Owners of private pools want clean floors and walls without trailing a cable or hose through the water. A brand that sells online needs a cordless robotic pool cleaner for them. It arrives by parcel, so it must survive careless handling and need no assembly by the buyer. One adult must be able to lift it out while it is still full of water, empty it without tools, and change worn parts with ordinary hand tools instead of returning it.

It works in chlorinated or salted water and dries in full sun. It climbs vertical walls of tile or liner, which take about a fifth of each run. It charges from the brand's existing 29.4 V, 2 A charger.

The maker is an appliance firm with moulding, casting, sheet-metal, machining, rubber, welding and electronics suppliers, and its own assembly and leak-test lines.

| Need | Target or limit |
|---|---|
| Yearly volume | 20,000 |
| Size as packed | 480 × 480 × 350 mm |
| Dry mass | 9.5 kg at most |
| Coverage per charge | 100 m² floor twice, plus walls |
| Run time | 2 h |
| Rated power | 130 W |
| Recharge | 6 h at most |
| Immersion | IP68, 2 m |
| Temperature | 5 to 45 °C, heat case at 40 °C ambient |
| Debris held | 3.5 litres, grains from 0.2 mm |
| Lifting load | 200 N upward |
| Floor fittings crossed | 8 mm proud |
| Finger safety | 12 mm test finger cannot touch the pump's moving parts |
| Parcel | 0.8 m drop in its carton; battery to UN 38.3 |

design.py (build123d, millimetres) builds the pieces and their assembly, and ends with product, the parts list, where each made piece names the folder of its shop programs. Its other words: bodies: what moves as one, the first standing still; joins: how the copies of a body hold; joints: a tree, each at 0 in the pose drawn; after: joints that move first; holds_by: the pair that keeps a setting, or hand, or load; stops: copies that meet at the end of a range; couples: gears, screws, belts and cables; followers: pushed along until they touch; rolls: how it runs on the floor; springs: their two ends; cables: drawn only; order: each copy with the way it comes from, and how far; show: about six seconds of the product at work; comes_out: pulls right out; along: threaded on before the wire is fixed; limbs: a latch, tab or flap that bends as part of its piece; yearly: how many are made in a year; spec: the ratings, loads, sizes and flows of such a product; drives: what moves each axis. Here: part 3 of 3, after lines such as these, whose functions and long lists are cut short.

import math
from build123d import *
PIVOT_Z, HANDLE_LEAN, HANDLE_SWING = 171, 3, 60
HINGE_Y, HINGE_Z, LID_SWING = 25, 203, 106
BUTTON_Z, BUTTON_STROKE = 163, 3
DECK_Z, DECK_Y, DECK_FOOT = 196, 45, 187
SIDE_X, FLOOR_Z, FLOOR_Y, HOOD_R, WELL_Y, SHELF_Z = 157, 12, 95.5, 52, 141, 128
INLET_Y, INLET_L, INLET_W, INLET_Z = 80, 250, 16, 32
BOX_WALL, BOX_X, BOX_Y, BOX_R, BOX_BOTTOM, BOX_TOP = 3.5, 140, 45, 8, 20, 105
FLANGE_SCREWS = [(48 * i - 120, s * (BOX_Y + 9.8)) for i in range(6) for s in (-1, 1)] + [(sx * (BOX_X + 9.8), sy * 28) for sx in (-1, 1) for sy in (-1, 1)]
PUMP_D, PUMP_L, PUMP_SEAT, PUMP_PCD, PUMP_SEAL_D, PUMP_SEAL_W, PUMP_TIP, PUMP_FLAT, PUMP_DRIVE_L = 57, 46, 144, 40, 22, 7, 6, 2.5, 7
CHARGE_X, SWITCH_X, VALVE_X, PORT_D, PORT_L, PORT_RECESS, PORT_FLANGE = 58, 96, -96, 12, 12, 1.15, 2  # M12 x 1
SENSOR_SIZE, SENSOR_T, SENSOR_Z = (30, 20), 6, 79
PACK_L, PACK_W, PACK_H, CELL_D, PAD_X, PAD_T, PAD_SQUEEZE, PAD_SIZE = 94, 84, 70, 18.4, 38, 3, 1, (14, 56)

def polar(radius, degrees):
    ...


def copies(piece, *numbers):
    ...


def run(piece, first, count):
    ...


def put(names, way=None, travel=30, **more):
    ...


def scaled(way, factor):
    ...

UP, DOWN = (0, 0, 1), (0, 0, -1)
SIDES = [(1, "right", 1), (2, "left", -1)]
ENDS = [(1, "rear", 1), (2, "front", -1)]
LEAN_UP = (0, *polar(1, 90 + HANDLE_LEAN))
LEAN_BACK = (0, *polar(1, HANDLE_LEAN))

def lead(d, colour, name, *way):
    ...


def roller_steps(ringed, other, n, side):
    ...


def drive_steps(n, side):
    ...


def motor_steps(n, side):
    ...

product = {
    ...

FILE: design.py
    # Rails: the pack gives 25.9 V (21 to 29.4), 5 A on a wall and 11.2 A with all three motors at their peak, through its 15 A protection board to J1 and the 15 A fuse F1.
    # Power switch and lamp: J4, switch lead. It latches, and works the main switch Q3 directly: off, the motors and the logic have no supply, whatever the controller does.
    # U1 steps down to 3.3 V, 0.1 A, for the controller U2, the inertial sensor U3 and the lamp. Q4 feeds encoders, water sensor and thermistor only while U2 is awake.
    # Pump motor, 3.5 A, limited to 8 A by its own driver: switched by Q1, speed command and tachometer on J2, pump lead.
    # Left gearmotor and its encoder, 0.8 A, limited to 1.6 A: bridge U4, J5, left lead. Right gearmotor and its encoder: bridge U5, J6, right lead.
    # Water sensor: J7, water lead; the motors run only while it is wet. The pack's thermistor: J1, battery lead; the motors slow from 50 C and stop at 60.
    # Charger, 29.4 V 2 A: socket, charge lead, J3, blocking diode D2, ahead of Q3; its presence stops the drives. There are no brakes: the bridges short the gearmotors.
    # Each lead is a cable of two to six cores. Those of the battery, the left drive and the sensor have a loop, so that the cover lifts before it is unplugged.
    "cables": [
        lead(4, "red", "battery", ((-PACK_L / 2, -28, 66), (-1, 0, 0)), ((-76, -33, 45), (-1, 0, -1)), ((-108, -33, 32), (-1, 0, 0)), ((-123, -32, 44), UP), ((-108, -28, 57), (1, 0, 0)), ((-90, -26, 57), (1, 0, 0))),
        lead(4, "black", "pump", ((-PUMP_D / 2, 0, 102), (-1, 0, 0)), ((-42, 0, 102), (-1, 0, 0)), ((-55, 0, 88), DOWN), ((-72, -10, 71), (-1, -0.8, 0))),
        lead(3.5, "grey", "left", ((-56, 17, 51), (0, 1, 0.3)), ((-70, 33, 44), (-1, 0, -0.5)), ((-110, 34, 31), (-1, 0, 0)), ((-124, 32, 43), UP), ((-110, 28, 56), (1, 0, 0)), ((-96, 27, 56), (1, 0, 0))),
        lead(3.5, "grey", "right", ((56, 17, 51), (0, 1, 0.3)), ((61, 36, 75), UP), ((44, 36, 101), (-1, 0, 0)), ((-40, 36, 101), (-1, 0, 0)), ((-53, 37, 88), DOWN), ((-70, 39, 64), (-1, 0, 0)), ((-92, 35, 64), (-1, -0.2, 0))),
        lead(2.5, "blue", "water", ((3.3 - BOX_X, -SENSOR_SIZE[0] / 2, SENSOR_Z - 4), (0, -1, 0)), ((-127, -24, 73), (1, 0, 0)), ((-116, -12, 71), (0, 1, 0)), ((-119, 6, 71), (-0.5, 1, 0))),
        lead(3, "red", "charge", ((CHARGE_X, 0, DECK_Z - 18), DOWN), ((CHARGE_X, 0, 104), DOWN), ((62, -18, 90), (0, -1, 0)), ((44, -33, 101), (-1, 0, 0)), ((-40, -34, 101), (-1, 0, 0)), ((-53, -35, 86), DOWN), ((-68, -35, 68), (-1, 0, 0)), ((-90, -33, 66), (-1, 0.2, 0))),
        lead(4, "white", "switch", ((SWITCH_X, 0, DECK_Z - 18), DOWN), ((SWITCH_X, 0, 104), DOWN), ((84, -18, 86), (-0.7, -0.7, 0)), ((44, -38, 101), (-1, 0, 0)), ((-40, -39, 101), (-1, 0, 0)), ((-53, -40, 86), DOWN), ((-70, -40, 63), (-1, 0, 0)), ((-100, -37, 62), (-1, 0.2, 0))),
    ],
    "order": [
        {"group": "pump head", "steps": [
            put("Pump housing-1"), put("Pump seal-1", UP), put(["Pump motor-1", "Pump rotor-1"], DOWN, 90), put(run("Sealing washer", 9, 4), UP), put(run("Motor screw", 9, 4), UP, 40)]},
        {"group": "cover", "steps": [
            put("Box cover-1"), put("Housing ring-1", UP), put("@pump head", UP), put(run("Housing screw", 1, 4), UP, 60),
            put(run("Port ring", 1, 3), UP), put(["Charge socket-1", "Power switch-1", "Relief valve-1"], UP),
            put("Controller board-1", DOWN), put(run("Board screw", 1, 4), DOWN),
            put("Propeller-1", UP), put("Propeller washer-1", UP), put("Propeller screw-1", UP)]},
        {"group": "motor unit", "steps": [
            put("Motor box-1"), *[step for n, _, side in SIDES for step in motor_steps(n, side)], put("Desiccant-1", path=[[0, 3, 0], [0, 0, 50]]), put("Water sensor-1", path=[[3, 0, 0], [0, 0, 50]]),
            put(run("Battery pad", 1, 2), UP, 100), put("Battery-1", UP, 100), put(run("Battery pad", 3, 2), UP), put("Box gasket-1", UP),
            put("@cover", UP), put(run("Flange screw", 1, len(FLANGE_SCREWS)), UP)]},
        *roller_steps(1, 4, 1, 1), *roller_steps(3, 2, 2, -1),
        *[{"group": f"{name} side", "steps": [put(f"Side plate-{n}"), put(run("Bush", 2 * n - 1, 2), (-side, 0, 0)), put(f"Pivot insert-{n}", (side, 0, 0))]} for n, name, side in SIDES],
        *[{"group": f"{name} filter", "steps": [
            put(f"Filter basket-{n}"), put(f"Inner filter mesh-{n}", (0, -end, 0)), put(f"Outer filter mesh-{n}", (0, end, 0)), put(f"Inlet flap-{n}", UP, 120),
            put(f"Basket grip-{n}", UP, 40), put(f"Grip screw-{2 * n - 1}", (0, -end, 0)), put(f"Grip screw-{2 * n}", (0, end, 0))]} for n, name, end in ENDS],
        *[{"group": f"{name} catch", "steps": [put(f"Button-{n}"), put(f"Button spring-{n}", (0, -end, 0))]} for n, name, end in ENDS],
        {"group": "top", "steps": [
            put("Bridge-1"), put(run("Lid", 1, 2), UP, 50), put(copies("Hinge pin", 1, 4), (1, 0, 0), 45), put(copies("Hinge pin", 2, 3), (-1, 0, 0), 45),
            put(run("Trim float", 1, 2), DOWN)]},
        {"group": "float handle", "steps": [
            put("Float half-1"), put("Float half-2", scaled(LEAN_BACK, -1)),
            *[step for n, _, side in SIDES for step in (
                put(f"Handle arm-{n}", (side, 0, 0)), put(run("Float screw", 2 * n - 1, 2), (side, 0, 0)),
                put(f"Arm cap-{n}", (side, 0, 0)), put(run("Arm screw", 4 * n - 3, 4), (-side, 0, 0)))]]},
        put("Chassis-1"), put(run("Drain flap", 1, 2), DOWN), put("@motor unit", UP, 190), put(run("Box screw", 1, 4), DOWN),
        put("@right side", (1, 0, 0), 50), put(run("Side screw", 1, 4), (1, 0, 0), 40),
        put("@left side", (-1, 0, 0), 50), put(run("Side screw", 5, 4), (-1, 0, 0), 40),
        put(["@roller 1", "@roller 2"], DOWN, 100),
        *[step for n, _, side in SIDES for step in drive_steps(n, side)],
        put(run("Lifter spring", 1, 2), UP, 50), put(run("Lid lifter", 1, 2), UP, 50),
        put("Shell-1", UP, 140), put(run("Shell screw", 1, 4), UP, 80),
        *[put(f"@{name} catch", (0, end, 0), 40) for _, name, end in ENDS],
        put(["@rear filter", "@front filter"], UP, 200),
        put("@top", UP, 60, aside={part: [0, -end * BUTTON_STROKE, 0] for n, name, end in ENDS for part in (f"Button-{n}", f"{name} button prong 1", f"{name} button prong 2")}), put("Socket cap-1", UP),
        *[step for n, _, side in SIDES for step in (put(f"Bridge screw-{n}", (side, 0, 0)), put(f"Pivot fitting-{n}", (side, 0, 0), 65))],
        put("@float handle", LEAN_UP, 80),
        *[put(f"Shoulder screw-{n}", (side, 0, 0), 65) for n, _, side in SIDES],
    ],
    "show": [
        {"move": {"pump": 1440, "left drive": 540, "right drive": 540, "handle": -35, "front inlet flap": 60, "rear inlet flap": 60}, "seconds": 2, "steady": True},
        {"move": {"pump": 2880, "left drive": 0, "right drive": 0, "handle": 35}, "seconds": 2, "steady": True},
        {"move": {"handle": -HANDLE_SWING - HANDLE_LEAN, "front button": BUTTON_STROKE, "front inlet flap": 0, "rear inlet flap": 0}, "seconds": 0.8},
        {"move": {"front lid": LID_SWING}, "seconds": 0.8},
        {"move": {"front basket": 190}, "seconds": 1},
    ],
    # The rated 130 W are drawn on a wall, for a fifth of the run. On the floor the pump turns at 2400 rpm and the robot takes 82 W: the mean of 92 W gives 2.2 h of the pack's 202 Wh.
    "spec": {"grams": 8500, "volts": 25.9, "watts": 130, "run_hours": 2, "ip": 68, "depth_m": 2, "use": "pool, wet, outdoor", "celsius": [5, 45], "ambient": 40,
             "loads": [{"on": "Float half-1", "newtons": 200, "way": list(UP)}],
             "flows": [{"of": "water", "bar": 0.1, "in": [0, end * INLET_Y, FLOOR_Z + 4], "out": [*polar(23, 30), DECK_Z - 6], "open": {f"{name} inlet flap": 60}, "bore": 2} for _, name, end in ENDS]},
}
